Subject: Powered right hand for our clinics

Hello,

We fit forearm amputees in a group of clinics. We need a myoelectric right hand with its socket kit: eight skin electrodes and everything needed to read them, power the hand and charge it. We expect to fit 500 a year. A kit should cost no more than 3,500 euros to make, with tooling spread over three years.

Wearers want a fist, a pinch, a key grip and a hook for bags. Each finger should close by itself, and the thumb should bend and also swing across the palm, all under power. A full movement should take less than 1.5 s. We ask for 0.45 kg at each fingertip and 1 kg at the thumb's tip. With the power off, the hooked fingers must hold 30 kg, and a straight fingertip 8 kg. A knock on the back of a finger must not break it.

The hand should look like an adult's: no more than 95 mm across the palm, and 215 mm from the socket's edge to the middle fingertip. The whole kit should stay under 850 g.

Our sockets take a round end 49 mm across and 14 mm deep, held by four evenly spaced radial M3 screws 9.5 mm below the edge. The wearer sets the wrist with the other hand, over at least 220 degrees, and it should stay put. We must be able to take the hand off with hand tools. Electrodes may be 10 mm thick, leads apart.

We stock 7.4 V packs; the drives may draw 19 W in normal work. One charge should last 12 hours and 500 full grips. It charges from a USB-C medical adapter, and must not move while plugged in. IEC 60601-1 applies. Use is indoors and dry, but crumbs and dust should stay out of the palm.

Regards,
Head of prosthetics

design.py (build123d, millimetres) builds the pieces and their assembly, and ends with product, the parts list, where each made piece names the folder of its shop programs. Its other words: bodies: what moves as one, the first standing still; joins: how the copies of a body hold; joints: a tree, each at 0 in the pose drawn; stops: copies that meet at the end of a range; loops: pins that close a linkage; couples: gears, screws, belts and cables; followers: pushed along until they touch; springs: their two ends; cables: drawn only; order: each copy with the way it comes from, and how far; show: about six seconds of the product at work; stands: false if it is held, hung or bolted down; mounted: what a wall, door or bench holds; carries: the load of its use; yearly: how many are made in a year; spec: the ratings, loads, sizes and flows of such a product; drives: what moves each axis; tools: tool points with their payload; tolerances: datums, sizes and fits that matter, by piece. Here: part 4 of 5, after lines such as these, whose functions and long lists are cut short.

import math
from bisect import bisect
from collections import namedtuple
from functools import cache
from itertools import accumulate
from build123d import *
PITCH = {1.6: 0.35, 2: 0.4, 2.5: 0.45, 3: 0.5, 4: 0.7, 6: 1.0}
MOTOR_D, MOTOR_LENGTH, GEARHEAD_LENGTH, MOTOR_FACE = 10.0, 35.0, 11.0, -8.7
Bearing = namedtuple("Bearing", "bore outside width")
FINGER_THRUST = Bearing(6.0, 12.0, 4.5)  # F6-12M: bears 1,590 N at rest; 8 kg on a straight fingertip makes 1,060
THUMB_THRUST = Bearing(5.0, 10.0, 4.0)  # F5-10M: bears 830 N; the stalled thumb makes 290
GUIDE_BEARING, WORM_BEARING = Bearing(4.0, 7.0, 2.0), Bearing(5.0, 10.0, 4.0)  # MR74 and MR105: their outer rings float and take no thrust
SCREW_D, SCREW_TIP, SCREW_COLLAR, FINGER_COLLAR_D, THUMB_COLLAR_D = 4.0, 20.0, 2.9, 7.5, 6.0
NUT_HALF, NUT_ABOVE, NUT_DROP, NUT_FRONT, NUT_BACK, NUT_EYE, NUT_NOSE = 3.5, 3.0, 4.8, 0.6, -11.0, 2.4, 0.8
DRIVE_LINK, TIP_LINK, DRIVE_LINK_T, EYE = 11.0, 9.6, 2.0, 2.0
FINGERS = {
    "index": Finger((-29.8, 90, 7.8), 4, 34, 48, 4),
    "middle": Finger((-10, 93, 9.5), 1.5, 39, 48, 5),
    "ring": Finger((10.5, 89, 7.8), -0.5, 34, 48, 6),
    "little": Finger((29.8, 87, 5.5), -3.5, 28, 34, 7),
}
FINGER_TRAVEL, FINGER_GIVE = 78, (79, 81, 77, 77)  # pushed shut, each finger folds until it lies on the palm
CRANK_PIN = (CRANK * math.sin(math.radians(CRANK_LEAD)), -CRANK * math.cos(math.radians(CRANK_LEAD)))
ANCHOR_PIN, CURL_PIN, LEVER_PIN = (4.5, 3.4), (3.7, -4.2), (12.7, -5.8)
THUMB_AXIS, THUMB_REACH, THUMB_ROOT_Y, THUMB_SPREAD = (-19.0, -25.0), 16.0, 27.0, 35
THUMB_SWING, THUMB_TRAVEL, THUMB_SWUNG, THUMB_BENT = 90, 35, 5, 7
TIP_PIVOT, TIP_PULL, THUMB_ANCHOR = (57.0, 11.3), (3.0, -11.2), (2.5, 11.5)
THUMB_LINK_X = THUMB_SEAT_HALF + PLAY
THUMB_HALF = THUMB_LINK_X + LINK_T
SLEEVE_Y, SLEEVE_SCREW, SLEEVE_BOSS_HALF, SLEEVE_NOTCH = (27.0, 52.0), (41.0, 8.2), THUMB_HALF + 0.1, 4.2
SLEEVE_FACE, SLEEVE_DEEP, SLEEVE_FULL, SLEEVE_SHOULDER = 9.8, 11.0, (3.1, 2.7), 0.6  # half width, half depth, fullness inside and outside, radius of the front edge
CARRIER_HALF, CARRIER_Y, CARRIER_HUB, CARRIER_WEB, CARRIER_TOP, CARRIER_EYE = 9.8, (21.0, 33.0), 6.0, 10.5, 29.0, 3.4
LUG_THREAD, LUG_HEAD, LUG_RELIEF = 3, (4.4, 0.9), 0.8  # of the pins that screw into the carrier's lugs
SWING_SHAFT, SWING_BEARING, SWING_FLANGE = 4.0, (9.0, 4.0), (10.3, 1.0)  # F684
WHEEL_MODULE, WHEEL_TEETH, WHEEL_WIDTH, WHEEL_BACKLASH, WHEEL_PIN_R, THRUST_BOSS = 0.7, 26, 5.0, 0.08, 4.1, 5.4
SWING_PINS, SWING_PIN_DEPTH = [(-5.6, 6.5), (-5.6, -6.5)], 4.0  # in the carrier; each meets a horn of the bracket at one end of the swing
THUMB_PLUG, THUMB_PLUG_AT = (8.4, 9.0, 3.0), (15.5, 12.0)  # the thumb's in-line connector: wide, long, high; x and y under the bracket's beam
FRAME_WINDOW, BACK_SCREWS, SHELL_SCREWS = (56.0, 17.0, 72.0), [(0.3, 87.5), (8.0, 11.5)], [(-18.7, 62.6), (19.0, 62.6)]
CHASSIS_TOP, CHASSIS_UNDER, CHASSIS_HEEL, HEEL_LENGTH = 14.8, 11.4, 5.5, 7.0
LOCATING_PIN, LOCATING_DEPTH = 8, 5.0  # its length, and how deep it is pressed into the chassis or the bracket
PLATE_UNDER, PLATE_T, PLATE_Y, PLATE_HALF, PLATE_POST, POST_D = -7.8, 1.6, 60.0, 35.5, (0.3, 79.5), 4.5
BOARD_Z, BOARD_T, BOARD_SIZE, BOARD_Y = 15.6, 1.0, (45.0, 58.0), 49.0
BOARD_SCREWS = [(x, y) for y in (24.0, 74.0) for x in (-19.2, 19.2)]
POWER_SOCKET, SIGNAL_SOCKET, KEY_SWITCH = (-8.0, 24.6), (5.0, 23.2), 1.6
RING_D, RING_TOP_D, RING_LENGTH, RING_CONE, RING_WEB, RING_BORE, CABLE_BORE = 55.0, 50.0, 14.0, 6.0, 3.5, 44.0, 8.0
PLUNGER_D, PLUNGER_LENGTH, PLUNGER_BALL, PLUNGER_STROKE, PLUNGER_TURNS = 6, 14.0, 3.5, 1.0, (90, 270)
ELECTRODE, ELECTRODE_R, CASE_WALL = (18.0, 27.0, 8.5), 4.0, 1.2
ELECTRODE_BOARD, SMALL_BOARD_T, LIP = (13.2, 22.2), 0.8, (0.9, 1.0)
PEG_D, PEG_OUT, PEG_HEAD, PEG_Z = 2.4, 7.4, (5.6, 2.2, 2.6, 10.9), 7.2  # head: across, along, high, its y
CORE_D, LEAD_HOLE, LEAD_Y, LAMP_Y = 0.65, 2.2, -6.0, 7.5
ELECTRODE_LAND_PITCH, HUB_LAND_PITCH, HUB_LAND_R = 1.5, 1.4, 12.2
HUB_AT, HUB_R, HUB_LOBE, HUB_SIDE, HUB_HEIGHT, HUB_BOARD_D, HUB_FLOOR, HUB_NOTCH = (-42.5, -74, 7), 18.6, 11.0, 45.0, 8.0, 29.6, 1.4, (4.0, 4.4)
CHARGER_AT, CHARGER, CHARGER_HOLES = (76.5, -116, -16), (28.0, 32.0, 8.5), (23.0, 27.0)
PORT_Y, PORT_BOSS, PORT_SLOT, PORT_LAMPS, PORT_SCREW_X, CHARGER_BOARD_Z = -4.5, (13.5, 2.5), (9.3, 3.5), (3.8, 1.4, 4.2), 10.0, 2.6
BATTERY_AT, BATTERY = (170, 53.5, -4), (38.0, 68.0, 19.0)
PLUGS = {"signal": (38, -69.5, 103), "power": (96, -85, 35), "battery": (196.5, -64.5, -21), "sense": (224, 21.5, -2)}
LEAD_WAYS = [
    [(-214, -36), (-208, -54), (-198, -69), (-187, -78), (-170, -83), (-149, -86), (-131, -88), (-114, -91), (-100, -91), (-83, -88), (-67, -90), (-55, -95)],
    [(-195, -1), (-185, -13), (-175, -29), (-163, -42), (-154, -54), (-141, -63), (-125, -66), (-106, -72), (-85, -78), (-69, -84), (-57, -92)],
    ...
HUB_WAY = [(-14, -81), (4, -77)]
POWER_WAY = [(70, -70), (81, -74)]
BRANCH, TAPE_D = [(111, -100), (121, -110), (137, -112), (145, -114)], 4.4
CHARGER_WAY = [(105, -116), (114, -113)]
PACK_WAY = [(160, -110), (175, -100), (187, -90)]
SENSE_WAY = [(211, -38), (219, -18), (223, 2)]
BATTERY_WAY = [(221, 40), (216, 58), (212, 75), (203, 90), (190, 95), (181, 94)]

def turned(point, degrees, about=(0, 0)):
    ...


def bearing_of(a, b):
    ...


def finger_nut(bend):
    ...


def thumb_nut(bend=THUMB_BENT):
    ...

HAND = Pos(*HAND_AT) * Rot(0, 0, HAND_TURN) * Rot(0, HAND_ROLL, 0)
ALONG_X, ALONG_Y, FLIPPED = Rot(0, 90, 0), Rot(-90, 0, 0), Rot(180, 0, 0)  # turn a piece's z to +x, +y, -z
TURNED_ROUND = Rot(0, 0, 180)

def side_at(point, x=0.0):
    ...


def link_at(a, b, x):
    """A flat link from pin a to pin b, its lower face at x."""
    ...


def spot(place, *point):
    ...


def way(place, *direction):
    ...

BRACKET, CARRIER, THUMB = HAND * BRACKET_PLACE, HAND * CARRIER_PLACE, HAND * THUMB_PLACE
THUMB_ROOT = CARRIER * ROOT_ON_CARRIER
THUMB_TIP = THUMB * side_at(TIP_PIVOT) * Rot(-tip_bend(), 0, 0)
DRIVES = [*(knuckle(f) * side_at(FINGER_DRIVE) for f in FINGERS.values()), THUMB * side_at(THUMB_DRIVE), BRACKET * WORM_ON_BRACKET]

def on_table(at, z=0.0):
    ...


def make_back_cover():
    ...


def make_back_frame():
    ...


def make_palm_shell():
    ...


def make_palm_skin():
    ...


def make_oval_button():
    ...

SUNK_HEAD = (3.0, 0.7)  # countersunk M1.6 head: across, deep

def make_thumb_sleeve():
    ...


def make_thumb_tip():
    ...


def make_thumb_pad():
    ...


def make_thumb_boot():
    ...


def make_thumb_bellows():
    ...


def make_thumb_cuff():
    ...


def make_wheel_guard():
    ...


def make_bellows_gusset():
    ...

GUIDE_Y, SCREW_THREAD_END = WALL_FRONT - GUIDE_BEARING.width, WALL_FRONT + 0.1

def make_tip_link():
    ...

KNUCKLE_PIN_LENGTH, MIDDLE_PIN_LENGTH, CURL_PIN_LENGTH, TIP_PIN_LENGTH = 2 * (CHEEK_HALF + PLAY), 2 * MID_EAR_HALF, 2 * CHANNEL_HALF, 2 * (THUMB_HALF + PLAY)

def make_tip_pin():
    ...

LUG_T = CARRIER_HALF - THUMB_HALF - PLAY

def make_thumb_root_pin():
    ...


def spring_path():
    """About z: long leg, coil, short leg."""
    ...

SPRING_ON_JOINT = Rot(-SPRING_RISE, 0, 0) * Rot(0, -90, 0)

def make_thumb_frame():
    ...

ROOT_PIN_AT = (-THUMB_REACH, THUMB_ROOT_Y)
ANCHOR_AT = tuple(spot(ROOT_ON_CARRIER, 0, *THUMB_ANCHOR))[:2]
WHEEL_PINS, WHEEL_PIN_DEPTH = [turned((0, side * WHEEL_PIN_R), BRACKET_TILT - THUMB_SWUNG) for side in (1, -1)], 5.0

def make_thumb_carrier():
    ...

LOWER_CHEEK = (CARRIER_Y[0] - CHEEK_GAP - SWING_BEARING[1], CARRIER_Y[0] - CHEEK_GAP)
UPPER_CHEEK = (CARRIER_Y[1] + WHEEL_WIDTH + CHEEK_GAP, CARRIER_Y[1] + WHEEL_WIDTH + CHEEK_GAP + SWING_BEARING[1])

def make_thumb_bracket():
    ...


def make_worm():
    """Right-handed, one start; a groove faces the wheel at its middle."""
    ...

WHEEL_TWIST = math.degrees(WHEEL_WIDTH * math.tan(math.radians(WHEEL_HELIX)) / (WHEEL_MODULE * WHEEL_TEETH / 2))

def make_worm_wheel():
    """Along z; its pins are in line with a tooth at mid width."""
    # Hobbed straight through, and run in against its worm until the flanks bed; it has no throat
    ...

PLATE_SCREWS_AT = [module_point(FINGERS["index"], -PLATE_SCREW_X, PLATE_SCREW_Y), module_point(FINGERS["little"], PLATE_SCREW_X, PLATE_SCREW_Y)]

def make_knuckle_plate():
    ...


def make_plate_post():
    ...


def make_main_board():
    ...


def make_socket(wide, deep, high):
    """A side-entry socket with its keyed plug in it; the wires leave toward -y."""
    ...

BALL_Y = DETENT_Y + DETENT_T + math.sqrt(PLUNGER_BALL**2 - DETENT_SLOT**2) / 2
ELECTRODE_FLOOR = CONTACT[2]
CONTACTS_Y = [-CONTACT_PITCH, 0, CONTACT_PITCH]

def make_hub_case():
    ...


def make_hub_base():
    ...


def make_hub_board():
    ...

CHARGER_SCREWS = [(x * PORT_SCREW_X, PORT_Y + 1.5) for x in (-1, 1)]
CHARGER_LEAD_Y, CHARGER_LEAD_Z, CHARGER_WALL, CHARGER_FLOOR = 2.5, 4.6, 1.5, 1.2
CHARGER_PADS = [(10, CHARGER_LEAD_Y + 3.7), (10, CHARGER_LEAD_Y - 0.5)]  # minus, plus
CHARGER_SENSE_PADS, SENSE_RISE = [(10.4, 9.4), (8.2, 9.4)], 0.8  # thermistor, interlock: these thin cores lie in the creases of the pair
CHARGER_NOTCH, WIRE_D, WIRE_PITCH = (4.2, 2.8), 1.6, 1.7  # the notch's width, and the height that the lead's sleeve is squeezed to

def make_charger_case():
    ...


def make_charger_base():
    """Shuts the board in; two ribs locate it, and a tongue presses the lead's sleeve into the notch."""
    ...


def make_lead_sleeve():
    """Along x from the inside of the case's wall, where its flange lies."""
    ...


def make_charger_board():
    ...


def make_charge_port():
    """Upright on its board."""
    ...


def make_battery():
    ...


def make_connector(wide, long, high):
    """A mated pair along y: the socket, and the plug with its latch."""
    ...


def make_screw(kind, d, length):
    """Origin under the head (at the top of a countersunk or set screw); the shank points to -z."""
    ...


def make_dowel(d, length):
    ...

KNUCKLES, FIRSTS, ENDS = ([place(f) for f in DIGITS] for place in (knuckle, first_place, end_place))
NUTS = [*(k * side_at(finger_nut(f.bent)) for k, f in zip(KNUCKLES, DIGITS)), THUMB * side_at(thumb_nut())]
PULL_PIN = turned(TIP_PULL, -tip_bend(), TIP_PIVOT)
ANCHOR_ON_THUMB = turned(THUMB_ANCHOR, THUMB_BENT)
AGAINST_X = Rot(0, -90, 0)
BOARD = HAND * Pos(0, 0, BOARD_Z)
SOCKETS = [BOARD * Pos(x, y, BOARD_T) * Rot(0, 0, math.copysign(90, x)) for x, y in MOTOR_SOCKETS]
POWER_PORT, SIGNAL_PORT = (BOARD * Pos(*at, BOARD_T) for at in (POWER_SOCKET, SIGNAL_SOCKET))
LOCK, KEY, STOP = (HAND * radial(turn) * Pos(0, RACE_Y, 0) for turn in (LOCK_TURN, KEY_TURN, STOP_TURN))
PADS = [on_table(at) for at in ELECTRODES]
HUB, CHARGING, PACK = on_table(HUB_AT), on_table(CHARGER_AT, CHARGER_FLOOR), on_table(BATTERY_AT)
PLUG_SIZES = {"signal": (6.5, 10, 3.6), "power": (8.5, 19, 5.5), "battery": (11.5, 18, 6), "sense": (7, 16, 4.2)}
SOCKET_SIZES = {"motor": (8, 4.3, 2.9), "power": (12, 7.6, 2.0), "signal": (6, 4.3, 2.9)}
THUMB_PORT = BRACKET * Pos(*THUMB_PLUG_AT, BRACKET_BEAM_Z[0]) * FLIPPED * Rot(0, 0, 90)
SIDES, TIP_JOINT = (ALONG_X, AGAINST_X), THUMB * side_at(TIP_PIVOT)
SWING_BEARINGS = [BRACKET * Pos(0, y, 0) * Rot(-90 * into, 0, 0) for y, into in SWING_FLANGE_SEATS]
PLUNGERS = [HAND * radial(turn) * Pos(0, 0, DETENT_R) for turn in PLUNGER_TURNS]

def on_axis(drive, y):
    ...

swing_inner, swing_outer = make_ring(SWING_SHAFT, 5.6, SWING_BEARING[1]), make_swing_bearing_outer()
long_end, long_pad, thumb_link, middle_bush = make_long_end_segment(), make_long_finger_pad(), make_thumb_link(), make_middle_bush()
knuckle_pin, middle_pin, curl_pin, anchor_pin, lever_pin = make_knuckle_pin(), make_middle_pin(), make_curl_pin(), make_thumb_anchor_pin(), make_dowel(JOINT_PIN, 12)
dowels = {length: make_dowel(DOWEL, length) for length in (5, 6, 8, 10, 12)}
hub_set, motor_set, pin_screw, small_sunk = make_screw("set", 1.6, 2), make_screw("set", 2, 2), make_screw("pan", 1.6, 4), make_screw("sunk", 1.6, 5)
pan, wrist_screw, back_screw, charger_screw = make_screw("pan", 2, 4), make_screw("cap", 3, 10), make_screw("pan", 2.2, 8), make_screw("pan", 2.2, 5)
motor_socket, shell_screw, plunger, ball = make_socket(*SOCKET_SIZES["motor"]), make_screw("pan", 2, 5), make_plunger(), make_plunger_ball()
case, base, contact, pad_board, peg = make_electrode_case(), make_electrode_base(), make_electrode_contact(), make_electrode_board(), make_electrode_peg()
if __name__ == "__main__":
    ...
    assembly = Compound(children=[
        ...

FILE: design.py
        *[at * ALONG_X * Pos(0, 0, KNUCKLE_PIN_LENGTH / 2) * knuckle_pin for at in (*FIRSTS, TIP_JOINT)],  # Knuckle pin
        *[at * ALONG_X * Pos(0, 0, MIDDLE_PIN_LENGTH / 2) * middle_pin for at in ENDS],  # Middle pin
        *[at * side_at(CURL_PIN, CURL_PIN_LENGTH / 2) * ALONG_X * curl_pin for at in ENDS],  # Curl pin
        THUMB_TIP * side_at(TIP_PULL, TIP_PIN_LENGTH / 2) * ALONG_X * make_tip_pin(),  # Tip pin-1
        *[at * AGAINST_X * Pos(0, 0, KNUCKLE_PIN_LENGTH / 2) * pin_screw for at in (*FIRSTS, TIP_JOINT)],  # Pin screw
        *[at * AGAINST_X * Pos(0, 0, MIDDLE_PIN_LENGTH / 2) * pin_screw for at in ENDS],  # Pin screw
        THUMB_TIP * side_at(TIP_PULL, -TIP_PIN_LENGTH / 2) * AGAINST_X * pin_screw,  # Pin screw-10
        *[at * side_at(CURL_PIN, -CURL_PIN_LENGTH / 2) * AGAINST_X * pin_screw for at in ENDS],  # Pin screw
        BRACKET * make_thumb_bracket(),  # Thumb bracket-1
        THUMB_PORT * make_connector(*THUMB_PLUG),  # Thumb connector-1
        DRIVES[5] * make_worm(),  # Worm-1
        CARRIER * make_thumb_carrier(),  # Thumb carrier-1
        on_axis(BRACKET, CARRIER_Y[1]) * Rot(0, 0, 90 - WHEEL_TWIST / 2) * make_worm_wheel(),  # Worm wheel-1
        *[CARRIER * Pos(x, CARRIER_Y[1] - WHEEL_PIN_DEPTH, z) * ALONG_Y * dowels[10] for x, z in WHEEL_PINS],  # Wheel pin

        *[CARRIER * Pos(x, CARRIER_Y[0] + SWING_PIN_DEPTH - 8, z) * ALONG_Y * dowels[8] for x, z in SWING_PINS],  # Swing pin
        on_axis(CARRIER, LOWER_CHEEK[0]) * make_dowel(SWING_SHAFT, UPPER_CHEEK[1] - LOWER_CHEEK[0]),  # Swing shaft-1
        *[at * swing_inner for at in SWING_BEARINGS],  # Swing bearing inner ring
        *[at * swing_outer for at in SWING_BEARINGS],  # Swing bearing outer ring
        CARRIER * Pos(*ROOT_PIN_AT, -CARRIER_HALF) * FLIPPED * make_thumb_root_pin(),  # Thumb root pin-1
        *[CARRIER * Pos(*ANCHOR_AT, 0) * turn * Pos(0, 0, CARRIER_HALF) * anchor_pin for turn in (Location(), FLIPPED)],  # Thumb anchor pin
        THUMB * make_thumb_frame(),  # Thumb frame-1
        THUMB * link_at(thumb_nut(), PULL_PIN, -DRIVE_LINK_T / 2) * make_tip_link(),  # Tip link-1
        *[THUMB * link_at(ANCHOR_ON_THUMB, PULL_PIN, x) * thumb_link for x in (THUMB_LINK_X, -THUMB_HALF)],  # Thumb link
        THUMB * make_thumb_sleeve(),  # Thumb sleeve-1
        *[THUMB * side_at(SLEEVE_SCREW) * turn * Pos(0, 0, SLEEVE_FACE - 0.15) * small_sunk for turn in SIDES],  # Small screw
        THUMB_TIP * make_thumb_tip(),  # Thumb tip-1
        THUMB_TIP * make_thumb_pad(),  # Thumb pad-1
        THUMB * make_thumb_boot(),  # Thumb boot-1
        CARRIER * make_thumb_cuff(),  # Thumb cuff-1
        HAND * make_wheel_guard(),  # Wheel guard-1
        HAND * make_thumb_bellows(),  # Thumb bellows-1
        HAND * make_bellows_gusset(),  # Bellows gusset-1
        HAND * make_knuckle_plate(),  # Knuckle plate-1
        HAND * Pos(*PLATE_POST, PLATE_UNDER + PLATE_T) * make_plate_post(),  # Plate post-1
        HAND * Pos(*PLATE_POST, PLATE_UNDER) * FLIPPED * make_screw("sunk", 2, 20),  # Post screw-1
        HAND * Pos(*PLATE_SCREWS_AT[0], PLATE_UNDER) * FLIPPED * make_screw("sunk", 1.6, 8),  # Plate screw-1
        HAND * Pos(*PLATE_SCREWS_AT[1], PLATE_UNDER) * FLIPPED * small_sunk,  # Small screw-3
        BOARD * make_main_board(),  # Main board-1
        *[BOARD * Pos(x, y, BOARD_T) * pan for x, y in BOARD_SCREWS],  # Board screw
        *[at * motor_socket for at in SOCKETS],  # Motor socket
        POWER_PORT * make_socket(*SOCKET_SIZES["power"]),  # Power socket-1
        SIGNAL_PORT * make_socket(*SOCKET_SIZES["signal"]),  # Signal socket-1
        HAND * make_back_frame(),  # Back frame-1
        *[HAND * Pos(x, y, CHASSIS_UNDER) * FLIPPED * back_screw for x, y in BACK_SCREWS],  # Back screw
        HAND * make_back_cover(),  # Back cover-1
        HAND * make_oval_button(),  # Oval button-1
        HAND * make_palm_shell(),  # Palm shell-1
        *[HAND * Pos(x, y, PLATE_UNDER - 1.3) * FLIPPED * shell_screw for x, y in SHELL_SCREWS],  # Shell screw
        HAND * make_palm_skin(),  # Palm skin-1
        *[at * base for at in PADS],  # Electrode base
        *[at * Pos(0, y, 0) * contact for at in PADS for y in CONTACTS_Y],  # Electrode contact
        *[at * Pos(0, 0, ELECTRODE_FLOOR) * pad_board for at in PADS],  # Electrode board
        *[at * case for at in PADS],  # Electrode case
        *[at * turn * Pos(0, PEG_HEAD[3], PEG_Z) * peg for at in PADS for turn in (Location(), TURNED_ROUND)],  # Electrode peg
        HUB * make_hub_base(),  # Hub base-1
        HUB * Pos(0, 0, HUB_FLOOR) * make_hub_board(),  # Hub board-1
        HUB * make_hub_case(),  # Hub case-1
        CHARGING * make_charger_case(),  # Charger case-1
        CHARGING * make_charger_base(),  # Charger base-1
        CHARGING * Pos(CHARGER[0] / 2 - CHARGER_WALL, CHARGER_LEAD_Y, CHARGER_LEAD_Z) * make_lead_sleeve(),  # Lead sleeve-1
        CHARGING * Pos(0, 0, CHARGER_BOARD_Z) * make_charger_board(),  # Charger board-1
        CHARGING * Pos(0, PORT_Y, CHARGER_BOARD_Z + SMALL_BOARD_T) * make_charge_port(),  # Charge port-1
        *[CHARGING * Pos(x, y, CHARGER_BOARD_Z) * FLIPPED * charger_screw for x, y in CHARGER_SCREWS],  # Charger screw
        PACK * make_battery(),  # Battery-1
        on_table(PLUGS["signal"]) * make_connector(*PLUG_SIZES["signal"]),  # Signal connector-1
        on_table(PLUGS["power"]) * make_connector(*PLUG_SIZES["power"]),  # Power connector-1
        on_table(PLUGS["battery"]) * make_connector(*PLUG_SIZES["battery"]),  # Battery connector-1
        on_table(PLUGS["sense"]) * make_connector(*PLUG_SIZES["sense"]),  # Fuse holder-1
    ])


# The product


def made(name, material, finish, **more):
    return {name: {"folder": name.lower().replace(" ", "_"), "material": material, "finish": finish, **more}}


def bought(name, what, **more):
    return {name: {"bought": what, **more}}


def small_screw(name, length):
    return bought(name, f"countersunk screw ISO 7046 M1.6x{length} A2", finish="stainless steel", material="stainless steel 304",
                  threads=[{"male": True, "d": 1.6, "pitch": PITCH[1.6], "from": [0, 0, -SUNK_HEAD[1]], "to": [0, 0, -length]}])


def thread(d, start, end, male=False):
    return [{"male": male, "d": d, "pitch": PITCH[d], "from": list(start), "to": list(end)}]


def copies(name, numbers):
    return [f"{name}-{n}" for n in numbers]


def xyz(vector):
    return [round(v, 9) for v in vector]


def put(what, place=None, direction=(0, 0, 1), travel=20):
    what = [what] if isinstance(what, str) else what
    return {"put": what} if place is None else {"put": what, "from": xyz(way(place, *direction).normalized()), "travel": travel}


def group(name, *steps):
    return {"group": name, "steps": list(steps)}


def hinge(name, on, moves, place, at=(0, 0), axis=(-1, 0, 0), **more):
    return {"name": name, "type": "hinge", "on": on, "moves": moves, "at": xyz(spot(place, 0, *at)), "axis": xyz(way(place, *axis)), **more}


def slide(name, on, place):
    return {"name": name, "type": "slide", "on": on, "moves": name, "at": xyz(place.position), "axis": xyz(way(place, 0, 1, 0))}


def pinned(a, b, place, at):
    return {"between": [a, b], "at": xyz(spot(place, 0, *at)), "axis": xyz(way(place, 1, 0, 0))}


RIGHT, LEFT, AHEAD, BEHIND, OVER, UNDER = (1, 0, 0), (-1, 0, 0), (0, 1, 0), (0, -1, 0), (0, 0, 1), (0, 0, -1)
FIRST_COPIES = ["Medium first segment-1", "Long first segment-1", "Medium first segment-2", "Short first segment-1"]
END_COPIES = [*copies("Long end segment", (1, 2, 3)), "Short end segment-1"]
PAD_COPIES = [*copies("Long finger pad", (1, 2, 3)), "Short finger pad-1"]
LINK_COPIES = [copies("Medium curl link", (1, 2)), copies("Long curl link", (1, 2)), copies("Medium curl link", (3, 4)), copies("Short curl link", (1, 2))]
FRAME_SCREW_COPIES = copies("Frame screw", range(1, 9))
SCREW_COPIES, STOP_COPIES = [*copies("Lead screw", range(1, 5)), "Thumb lead screw-1", "Worm-1"], [*copies("Stop pin", range(1, 5)), "Thumb stop pin-1"]

# The motor at 7.4 V: rpm when free; N m rated at 0.43 A, stalled behind its bridge at 0.92 A, and at the 0.6 A that the swing's bridge allows.
MOTOR_RPM, MOTOR_RATED, MOTOR_PEAK, SWING_PEAK = 15200, 0.002, 0.0042, 0.0027
GEARHEAD_SHARE, SCREW_SHARE, WORM_SHARE = 0.8, 0.32, 0.4  # what gearhead, greased screw and worm pass on
GEARHEADS = {"Gearmotor": 16, "Thumb gearmotor": 30, "Swing gearmotor": 42}
MOTORS = [*(("Gearmotor", n) for n in range(1, 5)), ("Thumb gearmotor", 1), ("Swing gearmotor", 1)]
MOTOR_COPIES = [[f"{kind}-{k}", f"{kind} shaft-{k}"] for kind, k in MOTORS]
FINGER_STROKE, THUMB_STROKE = finger_nut(0)[0] - finger_nut(FINGER_TRAVEL)[0], thumb_nut(0)[0] - thumb_nut(THUMB_TRAVEL)[0]

bodies, joints, joins, loops, couples, followers, drives, springs, stops = {"collar": [], "palm": []}, [], [], [], [], [], [], [], []
bodies["collar"] += ["Wrist collar-1", "Friction ring-1", "Detent ring-1", "Wrist stop-1"]
bodies["palm"] += ["Wrist ring-1", "Wrist key-1", "Wrist lock screw-1", "Cable bush-1", *copies("Plunger", (1, 2)), *copies("Wrist screw", range(1, 6)), *copies("Locating pin", range(1, 5)), "Chassis-1",
                   *FRAME_SCREW_COPIES, "Thumb bracket-1", "Joint bush-13", "Thumb connector-1", *copies("Swing bearing outer ring", (1, 2)), "Knuckle plate-1", "Plate post-1", "Post screw-1", "Plate screw-1",
                   "Small screw-3", "Main board-1", *copies("Board screw", range(1, 5)), *copies("Motor socket", range(1, 7)), "Power socket-1", "Signal socket-1", "Back frame-1", *copies("Back screw", (1, 2)),
                   "Back cover-1", "Oval button-1", "Palm shell-1", *copies("Shell screw", (1, 2)), "Palm skin-1", "Wheel guard-1", "Thumb bellows-1", "Bellows gusset-1"]
bodies["carrier"] = ["Thumb carrier-1", "Thumb cuff-1", "Worm wheel-1", *copies("Wheel pin", (1, 2)), *copies("Swing pin", (1, 2)), "Swing shaft-1", *copies("Swing bearing inner ring", (1, 2)), "Thumb root pin-1", *copies("Thumb anchor pin", (1, 2))]
bodies["thumb"] = ["Thumb frame-1", *copies("Joint bush", (9, 10)), "Thumb sleeve-1", *copies("Small screw", (1, 2)), "Knuckle pin-5", "Pin screw-5", "Thumb boot-1"]
bodies["thumb tip"] = ["Thumb tip-1", *copies("Joint bush", (11, 12)), "Thumb pad-1", "Tip pin-1", "Pin screw-10"]
WRIST_RANGE = [-79, 177]
joints.append(hinge("wrist", "collar", "palm", HAND, axis=AHEAD, range=WRIST_RANGE, holds_by=["Plunger ball-1", "Detent ring-1"], lifted=True))
for n, at in enumerate(PLUNGERS, 1):
    bodies[f"detent {n}"] = [f"Plunger ball-{n}"]
    joints.append({**slide(f"detent {n}", "palm", at * Pos(0, BALL_Y, 0)), "range": [0, PLUNGER_STROKE]})
    followers.append({"joint": f"detent {n}", "between": [f"Plunger ball-{n}", "Detent ring-1"], "toward": -1})


def drive(n, joint, turns, share, peak=MOTOR_PEAK):
    """Gearmotor n at its joint, behind a stage of so many turns to one."""
    ratio = GEARHEADS[MOTORS[n - 1][0]] * turns
    gain = ratio * GEARHEAD_SHARE * share
    drives.append({"joint": joint, "by": MOTOR_COPIES[n - 1], "rated": round(MOTOR_RATED * gain, 2), "peak": round(peak * gain, 2), "speed": round(6 * MOTOR_RPM / ratio)})


def bearings_of(n):
    """The turning and the standing part of each bearing of drive n, in the order in which they go on."""
    thrust, k = ("Thrust bearing", n) if n < 5 else ("Thumb thrust bearing", 1)
    screw = [[f"{thrust} shaft washer-{k}", f"{thrust} housing washer-{k}"], [f"Drive bearing inner ring-{n}", f"Drive bearing outer ring-{n}"]]
    return screw if n < 6 else [["Worm bearing inner ring-1", "Worm bearing outer ring-1"]]


def closure_of(n):
    """What shuts the bearings of drive n in, and the screw that locks it."""
    return [f"Motor sleeve-{n}", f"Sleeve screw-{n}"] if n < 5 else [f"Bearing spacer-{n - 4}", f"Spacer screw-{n - 4}"]


def gear_drive(n, name, on):
    """Gearmotor, bearings and screw or worm number n; gives the steps that build them aside. The bearings are pressed on before the motor is there."""
    at, (case, shaft), driven, bearings = DRIVES[n - 1], MOTOR_COPIES[n - 1], SCREW_COPIES[n - 1], bearings_of(n)
    bodies[on] += [case, *closure_of(n), f"Motor set screw-{n}", *(standing for _, standing in bearings)]
    bodies[name] = [driven, shaft, f"Shaft set screw-{n}", *(turning for turning, _ in bearings)]
    joints.append(hinge(name, on, name, at, axis=AHEAD))
    joins.extend([turning, driven, "press"] for turning, _ in bearings)
    pressed = [put(pair, at, AHEAD, 27) if n < 6 else put(pair, at, BEHIND, 10) for pair in bearings]
    return [group(name, put(driven), *pressed, put(closure_of(n)[0], at, BEHIND, 8), put([case, shaft], at, BEHIND, 16), put(f"Shaft set screw-{n}", at, OVER, 8))]


def seat_screws(n):
    return put([closure_of(n)[1], f"Motor set screw-{n}"], DRIVES[n - 1], UNDER, 8)


def screw_drive(n, digit, on, seat, link, joint, stroke, travel, bent):
    """The screw drive of one digit, up to its link; gives the steps that build it aside, and those that put it into its frame."""
    at, nut, stop = DRIVES[n - 1], f"Drive nut-{n}", STOP_COPIES[n - 1]
    steps = gear_drive(n, f"{digit} screw", on)
    bodies[f"{digit} nut"], bodies[f"{digit} drive link"] = [nut, f"Nut pin-{n}", stop], [link]
    joints.extend([slide(f"{digit} nut", on, NUTS[n - 1]), hinge(f"{digit} drive link", f"{digit} nut", f"{digit} drive link", NUTS[n - 1])])
    couples.append({"follows": f"{digit} screw", "drive": f"{digit} nut", "ratio": -360 / PITCH[4], "between": [SCREW_COPIES[n - 1], nut]})
    joins.extend([[f"Nut pin-{n}", nut, "press"], [stop, nut, "press"]])
    stops.extend({"joint": joint, "at": end - bent, "between": [stop, seat]} for end in (0, travel))
    drive(n, joint, stroke / PITCH[4] * 360 / travel, SCREW_SHARE)
    steps.append(group(f"{digit} nut", put(nut), put(link, at, AHEAD, 8), put(f"Nut pin-{n}", at, RIGHT, 8)))
    return steps, [put(f"@{digit} nut", at, UNDER, 16), put(f"@{digit} screw", at, BEHIND, 50), seat_screws(n), put(stop, at, RIGHT, 16)]


def finger_works(n, name):
    """Bodies, joints and joins of finger n; gives the steps that build it."""
    finger, root, first, end, frame, lever = FINGERS[name], KNUCKLES[n - 1], FIRSTS[n - 1], ENDS[n - 1], f"Finger frame-{n}", f"Drive lever-{n}"
    segment, tip, pad, links, bushes = FIRST_COPIES[n - 1], END_COPIES[n - 1], PAD_COPIES[n - 1], LINK_COPIES[n - 1], copies("Joint bush", (2 * n - 1, 2 * n))
    bodies["palm"] += [frame, f"Anchor pin-{n}", *bushes]
    bodies[f"{name} lever"] = [lever, f"Crank pin-{n}", f"Knuckle pin-{n}", f"Pin screw-{n}"]
    bodies[name] = [segment, f"Lever pin-{n}", f"Middle pin-{n}", f"Pin screw-{n + 5}", f"Return spring-{n}"]
    bodies[f"{name} end"] = [tip, pad, f"Middle bush-{n}", f"Curl pin-{n}", f"Pin screw-{n + 10}"]
    joints.append(hinge(f"{name} knuckle", "palm", f"{name} lever", root, range=[-finger.bent, FINGER_TRAVEL - finger.bent], lifted=True))
    joints.append(hinge(f"{name} give", f"{name} lever", name, root, range=[0, FINGER_GIVE[n - 1] - finger.bent]))  # a knock on the back folds the finger against its spring
    joints.append(hinge(f"{name} middle joint", name, f"{name} end", end))
    followers.append({"joint": f"{name} give", "between": [f"Lever pin-{n}", lever], "toward": -1})  # the return spring holds the finger on its lever
    for side, link in zip(("outer", "inner"), links):
        bodies[f"{name} {side} link"] = [link]
        joints.append(hinge(f"{name} {side} link", "palm", f"{name} {side} link", root, ANCHOR_PIN))
        loops.append(pinned(f"{name} {side} link", f"{name} end", end, CURL_PIN))
    aside, fitted = screw_drive(n, name, "palm", frame, f"Drive link-{n}", f"{name} knuckle", FINGER_STROKE, FINGER_TRAVEL, finger.bent)
    loops.append(pinned(f"{name} drive link", f"{name} lever", first, CRANK_PIN))
    joins.extend([[f"Anchor pin-{n}", frame, "press"], [f"Crank pin-{n}", lever, "press"], [f"Lever pin-{n}", segment, "press"], [f"Middle bush-{n}", tip, "press"], [pad, tip, "overmould"],
                  *([b, frame, "press"] for b in bushes)])
    legs, coil = spring_path(), first * Pos(0, finger.first, 0) * SPRING_ON_JOINT
    springs.append({"copy": f"Return spring-{n}", "from": [name, xyz(spot(coil, *legs[0].position_at(0)))], "to": [f"{name} end", xyz(spot(coil, *legs[2].position_at(1)))]})
    bushed = [{"put": [b], "path": [xyz(way(root, inward * 2, 0, 0)), xyz(way(root, 0, 12, 0))]} for b, inward in zip(bushes, (-1, 1))]
    return [*aside, group(f"{name} end", put(tip), put(pad, end, UNDER, 15), put(f"Return spring-{n}", end, BEHIND, 15), put(f"Middle bush-{n}", end, RIGHT, 10)),
            group(name, put(frame), *bushed, *fitted, put(lever, first, AHEAD, 15), put(f"Crank pin-{n}", first, RIGHT, 10), put(links, first, OVER, 15), put(f"Anchor pin-{n}", root, RIGHT, 12),
                  put(segment, first, (0, 1, -0.05), 55), put(f"Knuckle pin-{n}", first, RIGHT, 15), put(f"Pin screw-{n}", first, LEFT, 6), put(f"Lever pin-{n}", first, RIGHT, 15),
                  {"put": [f"@{name} end"], "path": [xyz(way(first, 0, *move)) for move in ((0.4, 0), (2, 1.1), (20, 0))]},
                  put([f"Middle pin-{n}", f"Curl pin-{n}"], first, RIGHT, 14), put(copies("Pin screw", (n + 5, n + 10)), first, LEFT, 8))]


order = [step for n, name in enumerate(FINGERS, 1) for step in finger_works(n, name)]

joints += [hinge("thumb swing", "palm", "carrier", CARRIER, (THUMB_ROOT_Y, 0), BEHIND, range=[-THUMB_SWUNG, THUMB_SWING - THUMB_SWUNG], lifted=True),
           hinge("thumb bend", "carrier", "thumb", THUMB, range=[-THUMB_BENT, THUMB_TRAVEL - THUMB_BENT], lifted=True), hinge("thumb tip", "thumb", "thumb tip", THUMB_TIP)]
for side, link in zip(("back", "palm"), copies("Thumb link", (1, 2))):
    bodies[f"thumb {side} link"] = [link]
    joints.append(hinge(f"thumb {side} link", "carrier", f"thumb {side} link", THUMB_ROOT, THUMB_ANCHOR))
    loops.append(pinned(f"thumb {side} link", "thumb tip", THUMB_TIP, TIP_PULL))
thumb_aside, thumb_fitted = screw_drive(5, "thumb", "thumb", "Thumb frame-1", "Tip link-1", "thumb bend", THUMB_STROKE, THUMB_TRAVEL, THUMB_BENT)
loops.append(pinned("thumb drive link", "thumb tip", THUMB_TIP, TIP_PULL))
worm_aside = gear_drive(6, "worm", "palm")
couples.append({"follows": "worm", "drive": "thumb swing", "ratio": -WHEEL_TEETH, "between": ["Worm-1", "Worm wheel-1"]})
drive(6, "thumb swing", WHEEL_TEETH, WORM_SHARE, SWING_PEAK)
stops += [{"joint": "thumb swing", "at": end - THUMB_SWUNG, "between": [f"Swing pin-{n}", "Thumb bracket-1"]} for n, end in enumerate((0, THUMB_SWING), 1)]
stops += [{"joint": "wrist", "at": end, "between": ["Wrist stop-1", other]} for end, other in zip(WRIST_RANGE, ("Wrist key-1", "Wrist lock screw-1"))]
# Set screws, plungers, pin screws, the thumb's screwed pins and the wrist's lock screw and stop go in with thread-locker, the dowels with retaining compound.
# Skin, gusset and bellows are bonded into one spare; it unbuttons, and bares the screws of the shell. The boot is only stretched over the sleeve's barb.
# The cases are welded ultrasonically; their energy directors, and the clear resin that seals electrodes and hub and holds their leads, are not drawn
joins += [["Wrist key-1", "Wrist ring-1", "press"], ["Cable bush-1", "Wrist ring-1", "snap"], ["Detent ring-1", "Wrist collar-1", "glue"], ["Thumb pad-1", "Thumb tip-1", "overmould"],
          ["Thumb boot-1", "Thumb sleeve-1", "press"], ["Palm skin-1", "Palm shell-1", "snap"], ["Palm skin-1", "Back frame-1", "snap"], ["Thumb bellows-1", "Palm skin-1", "glue"],
          ["Bellows gusset-1", "Palm skin-1", "glue"], ["Wheel guard-1", "Palm shell-1", "glue"], ["Thumb cuff-1", "Thumb carrier-1", "glue"],
          ["Back cover-1", "Back frame-1", "glue"], ["Oval button-1", "Back cover-1", "press"], ["Thumb connector-1", "Thumb bracket-1", "glue"],
          *([pin, "Chassis-1", "press"] for pin in copies("Locating pin", (1, 2))), *([pin, "Thumb bracket-1", "press"] for pin in (*copies("Locating pin", (3, 4)), "Joint bush-13")),
          *([bush, "Thumb frame-1", "press"] for bush in copies("Joint bush", (9, 10))), *([bush, "Thumb tip-1", "press"] for bush in copies("Joint bush", (11, 12))),
          *([pin, "Thumb carrier-1", "press"] for pin in ("Swing shaft-1", *copies("Wheel pin", (1, 2)), *copies("Swing pin", (1, 2)))),
          *([pin, "Worm wheel-1", "press"] for pin in copies("Wheel pin", (1, 2))), *([ring, "Swing shaft-1", "press"] for ring in copies("Swing bearing inner ring", (1, 2))),
          *([ring, "Thumb bracket-1", "press"] for ring in copies("Swing bearing outer ring", (1, 2))),
          *([socket, "Main board-1", "solder"] for socket in (*copies("Motor socket", range(1, 7)), "Power socket-1", "Signal socket-1")),
          ["Charge port-1", "Charger board-1", "solder"], ["Charger base-1", "Charger case-1", "weld"], ["Hub board-1", "Hub base-1", "glue"], ["Hub case-1", "Hub base-1", "weld"]]
THUMB_LINK_WAY = (0, PULL_PIN[0] - ANCHOR_ON_THUMB[0], PULL_PIN[1] - ANCHOR_ON_THUMB[1])
order += [
    *thumb_aside, *worm_aside,
    group("thumb tip", put("Thumb tip-1"), put("Thumb pad-1", THUMB_TIP, (0, 1, -1), 15), put("Joint bush-11", THUMB_TIP, RIGHT, 10), put("Joint bush-12", THUMB_TIP, LEFT, 10)),
    group("thumb", put("Thumb frame-1"), put("Joint bush-9", THUMB, RIGHT, 5), put("Joint bush-10", THUMB, LEFT, 5), *thumb_fitted,
          put("Thumb sleeve-1", THUMB, AHEAD, 40), put("Small screw-1", THUMB, RIGHT, 8), put("Small screw-2", THUMB, LEFT, 8),
          put(copies("Thumb link", (1, 2)), THUMB, THUMB_LINK_WAY, 65), put("@thumb tip", THUMB, AHEAD, 15), put("Knuckle pin-5", THUMB, RIGHT, 16), put("Pin screw-5", THUMB, LEFT, 8),
          put("Tip pin-1", THUMB, RIGHT, 18), put("Pin screw-10", THUMB, LEFT, 8)),
    group("carrier", put("Thumb carrier-1"), put("Thumb cuff-1", CARRIER, RIGHT, 35), put("Worm wheel-1", CARRIER, AHEAD, 8), put(copies("Wheel pin", (1, 2)), CARRIER, AHEAD, 12)),
    group("swing drive", put("Thumb bracket-1"), put(copies("Locating pin", (3, 4)), BRACKET, BEHIND, 10), put("Joint bush-13", BRACKET, RIGHT, 36),
          put(["Swing bearing inner ring-1", "Swing bearing outer ring-1"], BRACKET, BEHIND, 26), put(["Swing bearing inner ring-2", "Swing bearing outer ring-2"], BRACKET, AHEAD, 6),
          put("@worm", BRACKET, RIGHT, 40), seat_screws(6), put("@carrier", BRACKET, UNDER, 20), put("Swing shaft-1", BRACKET, AHEAD, 28), put(copies("Swing pin", (1, 2)), BRACKET, BEHIND, 30),
          put("Thumb connector-1", BRACKET, UNDER, 22)),
    group("wrist", put("Wrist ring-1"), put("Cable bush-1", HAND, BEHIND, 15), *(put([f"Plunger-{n}", f"Plunger ball-{n}"], HAND, AHEAD, 8) for n in (1, 2)),
          put("@swing drive", HAND, AHEAD, 16), put(copies("Wrist screw", (4, 5)), HAND, BEHIND, 25)),
    group("main board", put("Main board-1"), put([*copies("Motor socket", range(1, 7)), "Power socket-1", "Signal socket-1"], HAND, OVER, 6)),
    group("back", put("Back cover-1"), put("Oval button-1", HAND, UNDER, 25), put("Back frame-1", HAND, UNDER, 25)),
    put("Chassis-1"), put(copies("Locating pin", (1, 2)), HAND, BEHIND, 10), *(put(f"@{name}", HAND, UNDER, 30) for name in FINGERS), put(FRAME_SCREW_COPIES, HAND, OVER, 12),
    put("Plate post-1", HAND, UNDER, 25), put("Knuckle plate-1", HAND, UNDER, 25), put(["Post screw-1", "Plate screw-1", "Small screw-3"], HAND, UNDER, 24),
    put("@wrist", HAND, BEHIND, 50), put(copies("Wrist screw", (1, 2, 3)), HAND, BEHIND, 25),
    put("@main board", HAND, OVER, 15), put(copies("Board screw", range(1, 5)), HAND, OVER, 8), put("@back", HAND, OVER, 30), put(copies("Back screw", (1, 2)), HAND, UNDER, 40),
    put("Palm shell-1", HAND, UNDER, 45), put(copies("Shell screw", (1, 2)), HAND, UNDER, 15), put("Palm skin-1", HAND, BEHIND, 90), put("Bellows gusset-1", HAND, UNDER, 40),
    put("@thumb", THUMB, (0, 0.5, 0.85), 45), put(["Thumb root pin-1", "Thumb anchor pin-2"], CARRIER, UNDER, 25), put("Thumb anchor pin-1", CARRIER, OVER, 8),  # its lead is plugged in before the guard shuts the notch
    put("Wheel guard-1", HAND, UNDER, 30), put("Thumb bellows-1", HAND, UNDER, 40), put("Thumb boot-1", THUMB, AHEAD, 100),  # the guard goes in with the cuff's fold turned back
    group("collar", put("Wrist collar-1"), put("Wrist stop-1", STOP, OVER, 8), put("Friction ring-1", HAND, AHEAD, 8), put("Detent ring-1", HAND, AHEAD, 5)),
    put("@collar", HAND, BEHIND, 15), put("Wrist lock screw-1", LOCK, RIGHT, 32), put("Wrist key-1", KEY, OVER, 10),
]
for n, at in enumerate(PADS, 1):
    contacts, pegs = copies("Electrode contact", range(3 * n - 2, 3 * n + 1)), copies("Electrode peg", (2 * n - 1, 2 * n))
    joins += [*([c, f"Electrode board-{n}", "glue"] for c in contacts),  # with silver-filled epoxy, which conducts
              [f"Electrode board-{n}", f"Electrode base-{n}", "glue"], [f"Electrode case-{n}", f"Electrode base-{n}", "weld"],
              *([p, f"Electrode case-{n}", "glue"] for p in pegs)]
    order += [group(f"electrode {n}", put(f"Electrode board-{n}"), put(contacts, at, UNDER, 5), put(f"Electrode base-{n}", at, UNDER, 6), put(f"Electrode case-{n}", at, OVER, 10), put(pegs, at, OVER, 6)),
              put(f"@electrode {n}", at, OVER, 15)]
order += [group("hub", put("Hub base-1"), put("Hub board-1", HUB, OVER, 6), put("Hub case-1", HUB, OVER, 10)), put("@hub", HUB, OVER, 15),
          group("charger board", put("Charger board-1"), put("Charge port-1", CHARGING, OVER, 5)),
          group("charger", put("Charger case-1"), put("Lead sleeve-1", CHARGING, UNDER, 8), put("@charger board", CHARGING, UNDER, 14), put(copies("Charger screw", (1, 2)), CHARGING, UNDER, 8),
                put("Charger base-1", CHARGING, UNDER, 6)), put("@charger", CHARGING, OVER, 15),
          put(["Battery-1", "Signal connector-1", "Power connector-1", "Battery connector-1", "Fuse holder-1"], PACK, OVER, 25)]


def cable(d, finish, points, first=None, last=None):
    """A lead through these points, on the body named with each; first and last: its direction at the ends."""
    spots = [p for _, p in points]
    chords = [(b - a).normalized() for a, b in zip(spots, spots[1:])]
    ways = [first or chords[0], *(a + b for a, b in zip(chords, chords[1:])), last or chords[-1]]
    return {"d": d, "finish": finish, "through": [[body, xyz(p), xyz(w.normalized())] for (body, p), w in zip(points, ways)]}


def on(body, place, *points):
    return [(body, spot(place, *p)) for p in points]


def lying(points, d, side=0.0):
    """Points on the table; side shifts one wire of a pair to its left."""
    ahead = [bearing_of(points[max(k - 1, 0)], points[min(k + 1, len(points) - 1)]) for k in range(len(points))]
    return [("collar", Vector(*turned((0, side), a, p), d / 2)) for p, a in zip(points, ahead)]


def plug_end(name, end, side=0.0, rise=0.0):
    wide, long, high = PLUG_SIZES[name]
    return on("collar", on_table(PLUGS[name]), (side, end * (long / 2 - 0.5), high / 2 - 0.4 + rise), (side, end * (long / 2 + 2), high / 2 - 0.5 + rise))


# Where a drive's lead ends: the body, and a place whose y points out of the encoder or the plug
def encoder(n, turn):
    return "thumb" if n == 5 else "palm", DRIVES[n - 1] * Rot(0, turn, 0) * Pos(0, MOTOR_FACE - MOTOR_LENGTH + 0.8, MOTOR_D / 2 - 0.5) * Rot(90, 0, 0)


def board_plug(n):
    return "palm", SOCKETS[n - 1] * TURNED_ROUND * Pos(0, 3.5, 1.5)


def thumb_plug(turn):
    return "palm", THUMB_PORT * Rot(0, 0, turn) * Pos(0, THUMB_PLUG[1] / 2 - 0.5, 1.1)


def motor_lead(start, end, *through):
    """Two cores for the motor and four for its encoder, drawn as one"""
    return cable(1.5, "black rubber", [(start[0], start[1].position), *on("palm", HAND, *through), (end[0], end[1].position)], way(start[1], *AHEAD), way(end[1], *BEHIND))


cables = [motor_lead(encoder(1, -25), board_plug(1), (-28.5, 19.5, 13), (-30, 28, 14.5), (-27, 32.5, 17)),
          motor_lead(encoder(2, -110), board_plug(2), (-16.5, 17, 2.5), (-20.5, 13, 4.5), (-23.5, 13, 8), (-26, 18.5, 11.5), (-27, 30, 11), (-30.5, 38, 13.5), (-28, 43, 17)),
          motor_lead(encoder(3, 90), board_plug(5), (20.5, 16, 5), (24, 21, 9), (27, 30, 10.5), (30.5, 38, 13.5), (28, 43, 17)),
          motor_lead(encoder(4, 20), board_plug(4), (28.5, 17, 11), (30, 28, 14), (27, 32.5, 17)),
          # The thumb's lead runs in through the guard's slot, and lies in a free bow inside the palm that pays out as the thumb swings
          motor_lead(encoder(5, 135), thumb_plug(0), (-31.3, 14.2, -20.8), (-28.8, 13.5, -19.3), (-26.5, 13.3, -15), (-25, 13, -9), (-21, 12, -5.5), (-17.5, 11, -7.5), (-15, 11.5, -15)),
          motor_lead(thumb_plug(180), board_plug(3), (6.5, 13.5, -13.5), (5.5, 18, -6), (-1, 22.5, -3.5), (-22, 26, -4), (-30.5, 28, -1), (-33, 33, 7), (-32.5, 42, 13), (-31, 48.5, 16), (-27.5, 53.5, 17.5)),
          motor_lead(encoder(6, 90), board_plug(6), (31.5, 26, -7), (34, 26.5, 0), (33.5, 33, 7), (32.5, 42, 13), (31, 48.5, 16), (27.5, 53.5, 17.5))]
HUB_SIDES = [3, 3, 2, 2, 1, 1, 0, 0]
for n, (at, path) in enumerate(zip(PADS, LEAD_WAYS)):
    mouth, hand = HUB * Rot(0, 0, 36 + 72 * HUB_SIDES[n]), (1, -1, 1, -1, -1, 1, -1, 1)[n]
    for core in (-1, 0, 1):  # a flat lead of supply, return and signal; every other one takes half a twist
        x, land, side = core * CORE_D, ELECTRODE_FLOOR + SMALL_BOARD_T + CORE_D / 2, hand * (1.5 - core) * CORE_D
        over = on("collar", at, (core * ELECTRODE_LAND_PITCH, LEAD_Y, land), (x, LEAD_Y, ELECTRODE[2] - 2), (x, LEAD_Y, ELECTRODE[2] + 0.5), (x * (hand > 0), LEAD_Y - 4, ELECTRODE[2] + 3.5 + x * (hand < 0)))
        along = [("collar", p + Vector(0, 0, 0.5 + 7 * (k == 0) + 1.2 * (n % 2) * (k > len(path) - 7))) for k, (_, p) in enumerate(lying(path, CORE_D, hand * x))]
        into = on("collar", mouth, (20.5, side, 3.4), (15.8, side, 3.4), (HUB_LAND_R, hand * (1.5 - core) * HUB_LAND_PITCH, HUB_FLOOR + SMALL_BOARD_T + CORE_D / 2))
        cables.append(cable(CORE_D, "black rubber", [*over, *along, *into]))
WRIST_WAY = lambda x, z: [*on("palm", HAND, (x, 11, z + 5), (x, 3, z), (x, -RING_WEB - 1, z)), *on("collar", HAND, (x + 6, -22, z - 9), (x + 11, -31, z - 19))]
for core in (-1.5, -0.5, 0.5, 1.5):  # the signal lead: supply, both lines and return; half a twist before its connector brings pin 1 to pin 1
    x = core * CORE_D
    hub = on("collar", HUB * Rot(0, 0, -36), (HUB_LAND_R, core * HUB_LAND_PITCH, HUB_FLOOR + SMALL_BOARD_T + CORE_D / 2), (15.8, x, 3.4), (19, x, 3.4))
    cables += [cable(CORE_D, "black rubber", [*hub, *lying(HUB_WAY, 2, x), *plug_end("signal", 1, x)[::-1]]),
               cable(CORE_D, "black rubber", [*on("palm", SIGNAL_PORT, (core, -3.5, 1.5), (x, -5.5, 1)), *on("palm", HAND, (2 + x, 17.5, 11)), *WRIST_WAY(0.8 + x, -1.3), ("collar", Vector(54, -66, 4 + x)),
                                              *plug_end("signal", -1, x)[::-1]])]


def to_hand(d, finish, pin, side, rise):
    """From that contact of the power socket through the wrist to the power connector."""
    x = POWER_SOCKET[0] + pin
    inside = [*on("palm", POWER_PORT, (pin, -5.1, 1.05)), *on("palm", HAND, ((x + side - 5) / 2, 16.3, 14), (side - 3.5, 16.5, 10.5 + rise))]
    return cable(d, finish, [*inside, *WRIST_WAY(side - 0.8, 0.9 + rise), *lying(POWER_WAY, 5 + 2 * rise, side), *plug_end("power", 1, side, rise)[::-1]], way(POWER_PORT, *BEHIND))


def to_pack(d, finish, side, rise):
    return [cable(d, finish, [*plug_end("battery", 1, -side, rise), *lying(SENSE_WAY, 1.6 + 2 * rise, side), *plug_end("sense", -1, -side, rise)[::-1]]),
            cable(d, finish, [*plug_end("sense", 1, -side, rise), *lying(BATTERY_WAY, 6 + 2 * rise, side), *on("collar", PACK, (3 + side, BATTERY[1] / 2 + 2, 8 + rise), (side, BATTERY[1] / 2 - 0.5, 9 + rise))])]


def from_charger(pad, d, side, rise):
    """Its points from that pad to the taped branch. Under the tape the pair crosses over, so that red is spliced to red."""
    y, z = CHARGER_LEAD_Y - side, CHARGER_LEAD_Z + rise
    crossing = [("collar", (Vector(*BRANCH[1]) + Vector(*BRANCH[2])) / 2 + Vector(0, 0, TAPE_D / 2 + side))] * bool(side)
    branch = [*lying(CHARGER_WAY + BRANCH[1:2], 2.4 + 2 * rise, -side), *crossing, lying(BRANCH[1:4], 2.4 + 2 * rise, side)[1]]
    return [*on("collar", CHARGING, (*pad, CHARGER_BOARD_Z + SMALL_BOARD_T + d / 2 + 0.4 * (not rise)), *[(9.4, y + 2.5, z + 1.6 * (rise > 0))] * bool(rise), (11.4, y, z), (15.5, y, z)), *branch]


for finish, side, pad in (("red rubber", WIRE_PITCH / 2, CHARGER_PADS[1]), ("black rubber", -WIRE_PITCH / 2, CHARGER_PADS[0])):
    cables += [to_hand(WIRE_D, finish, 2 + math.copysign(1, side), side, 0), cable(WIRE_D, finish, from_charger(pad, WIRE_D, side, 0)), *to_pack(WIRE_D, finish, side, 0),
               cable(WIRE_D, finish, [*plug_end("power", -1, side), *lying(BRANCH + PACK_WAY, 2.4, side), *plug_end("battery", -1, -side)[::-1]])]

cables += [cable(CORE_D, "black rubber", [*from_charger(CHARGER_SENSE_PADS[0], CORE_D, 0, SENSE_RISE), *lying(BRANCH[3:] + PACK_WAY, 2.4 + 2 * SENSE_RISE), *plug_end("battery", -1, 0, SENSE_RISE)[::-1]]),
           *to_pack(CORE_D, "black rubber", 0, SENSE_RISE),  # the pack's thermistor
           cable(CORE_D, "black rubber", from_charger(CHARGER_SENSE_PADS[1], CORE_D, 0, -SENSE_RISE)), to_hand(CORE_D, "black rubber", -1, 0, SENSE_RISE),
           cable(CORE_D, "black rubber", [*plug_end("power", -1, 0, SENSE_RISE), *lying(BRANCH[:3], 2.4 + 2 * SENSE_RISE)])]  # the charging interlock
cables.append(cable(TAPE_D, "#141c33 rubber", lying(BRANCH[1:], TAPE_D)))


def posture(seconds, wrist, fingers, swing, bend):
    knuckles = {f"{name} knuckle": angle - finger.bent for (name, finger), angle in zip(FINGERS.items(), fingers)}
    return {"move": {"wrist": wrist, **knuckles, "thumb swing": swing - THUMB_SWUNG, "thumb bend": bend - THUMB_BENT}, "seconds": seconds}


SAGE, WHITE = "#8ba391 rubber", "#e9ebf5 plastic"
PINS = {"Crank pin": (2, 5), "Nut pin": (2, 6), "Swing pin": (2, 8), "Locating pin": (2, LOCATING_PIN), "Wheel pin": (2, 10), "Anchor pin": (2, 10), "Thumb stop pin": (2, 10), "Stop pin": (2, 12),
        "Lever pin": (2.5, 12)}
BEARINGS = [("Thrust bearing", "thrust ball bearing F6-12M", FINGER_THRUST, {"shaft washer": 1.3, "housing washer": 0.9}),  # grams of each part
            ("Thumb thrust bearing", "thrust ball bearing F5-10M", THUMB_THRUST, {"shaft washer": 0.8, "housing washer": 0.5}),
            ("Drive bearing", "ball bearing MR74", GUIDE_BEARING, {"inner ring": 0.1, "outer ring": 0.15}), ("Worm bearing", "ball bearing MR105ZZ", WORM_BEARING, {"inner ring": 0.4, "outer ring": 0.8}),
            ("Swing bearing", "flanged ball bearing F684ZZ", Bearing(SWING_SHAFT, *SWING_BEARING), {"inner ring": 0.35, "outer ring": 0.75})]
PIN_STEEL, LINK_STEEL = "stainless steel 420", "stainless spring steel 301"  # the links are full hard and run greased on hardened, ground pins
PLUNGER = "spring plunger with ball, M6 x 14, stainless, high spring load 19 to 28 N"
LUG_PIN_THREAD = thread(LUG_THREAD, (0, 0, -LUG_T), (0, 0, -LUG_RELIEF), True)
product = {
    "name": "Myoelectric bionic hand with eight-channel electrode kit",
    "yearly": 500,
    "pieces": {
        **made("Wrist collar", "aluminium 6061-T6", "aluminium"), **made("Wrist ring", "aluminium 6061-T6", "aluminium"), **made("Wrist key", "stainless steel 303", "stainless steel"),
        **made("Chassis", "aluminium 6061-T6", "aluminium"), **made("Knuckle plate", "aluminium 6061-T6", "aluminium"), **made("Plate post", "aluminium 6061-T6", "aluminium"),
        **made("Finger frame", "aluminium 7075-T6", "aluminium"), **made("Motor sleeve", "aluminium 7075-T6", "aluminium"), **made("Bearing spacer", "phosphor bronze", "bronze"),
        **{name: made(name, "stainless steel 303", "stainless steel", threads=thread(4, (0, SCREW_TIP, 0), (0, SCREW_THREAD_END, 0), True))[name] for name in ("Lead screw", "Thumb lead screw")},
        **made("Drive nut", "brass C360", "brass", threads=thread(4, (0, -NUT_EYE, NUT_DROP), (0, NUT_BACK, NUT_DROP))),
        **made("Drive lever", "alloy steel 42CrMo4", "nickel"), **made("Joint bush", "phosphor bronze", "bronze"), **made("Middle bush", "phosphor bronze", "bronze"),
        **made("Return spring", "spring steel", "blackened steel", flexible=True),
        **{name: made(name, LINK_STEEL, "stainless steel")[name] for name in ("Drive link", "Tip link", "Long curl link", "Medium curl link", "Short curl link", "Thumb link", "Detent ring")},
        **{name: made(name, PIN_STEEL, "stainless steel")[name] for name in ("Knuckle pin", "Middle pin", "Curl pin", "Tip pin", "Worm")},
        **{name: made(name, PIN_STEEL, "stainless steel", threads=LUG_PIN_THREAD)[name] for name in ("Thumb root pin", "Thumb anchor pin")},
        # The fingers' first and end segments are A356-T6, solution-treated and aged before they are cut; they are listed by their alloy
        **{name: made(name, "aluminium A356", "aluminium")[name] for name in ("Long first segment", "Medium first segment", "Short first segment", "Thumb sleeve", "Thumb tip")},
        **{name: made(name, "aluminium A356", "#b9bdbd paint")[name] for name in ("Long end segment", "Short end segment")},
        **{name: made(name, "silicone", "#aab7b1 rubber")[name] for name in ("Long finger pad", "Short finger pad", "Thumb pad")},
        **{name: made(name, "silicone", SAGE)[name] for name in ("Thumb boot", "Thumb cuff", "Thumb bellows", "Bellows gusset", "Palm skin")}, **made("Wheel guard", "PC-ABS", "#8ba391 plastic"),
        **{name: made(name, "aluminium 7075-T6", "aluminium")[name] for name in ("Thumb frame", "Thumb bracket")},
        **made("Thumb carrier", "aluminium 7075-T6", "aluminium",
               threads=[t for at, side in ((ROOT_PIN_AT, -1), (ANCHOR_AT, -1), (ANCHOR_AT, 1)) for t in thread(LUG_THREAD, (*at, side * CARRIER_HALF), (*at, side * (CARRIER_HALF - LUG_T)))]),
        **made("Worm wheel", "phosphor bronze", "bronze"),
        **made("Back cover", "PC-ABS", WHITE), **made("Back frame", "PC-ABS", "#cfcdc4 plastic"), **made("Palm shell", "PC-ABS", "#cfcdc4 plastic"), **made("Oval button", "silicone", "#6f918a rubber"),
        **{name: made(name, "ABS", WHITE)[name] for name in ("Electrode case", "Electrode base", "Hub case", "Hub base")},
        **made("Electrode contact", "stainless steel 316", "stainless steel"), **made("Electrode peg", "rubber EPDM", "black rubber"),
        **{name: made(name, "PC-ABS V0", "#d9ac88 plastic")[name] for name in ("Charger case", "Charger base")},
        **{name: made(name, "FR4", "green")[name] for name in ("Main board", "Electrode board", "Hub board", "Charger board")},
        **{kind + part: {"bought": f"coreless DC motor 10 mm, 7.4 V 2 W, with {ratio}:1 planetary gearhead and magnetic encoder", "finish": "steel", "material": "steel", "grams": grams}
           for kind, ratio in GEARHEADS.items() for part, grams in (("", 13.5), (" shaft", 0.2))},
        **{f"{name} {part}": {"bought": f"{what}, " + " x ".join(f"{v:g}" for v in size), "finish": "steel", "material": "steel", "grams": grams}
           for name, what, size, parts in BEARINGS for part, grams in parts.items()},
        **bought("Plunger", PLUNGER, finish="stainless steel", material="stainless steel 303", grams=1.6, threads=thread(PLUNGER_D, (0, 0, 0), (0, 0, PLUNGER_LENGTH), True)),
        **bought("Plunger ball", PLUNGER, finish="stainless steel", material="stainless steel 420", grams=0.2),
        **bought("Friction ring", "ORING 41x1.5"), **bought("Wrist screw", "ISO4762 M3x10"), **bought("Cable bush", "snap bush for an 8 mm hole, nylon", finish="black plastic", material="PA6"),
        **bought("Lead sleeve", "strain relief sleeve for a twin lead of 2 x 1.6 mm with two thin cores, EPDM", finish="black rubber", material="rubber EPDM"),
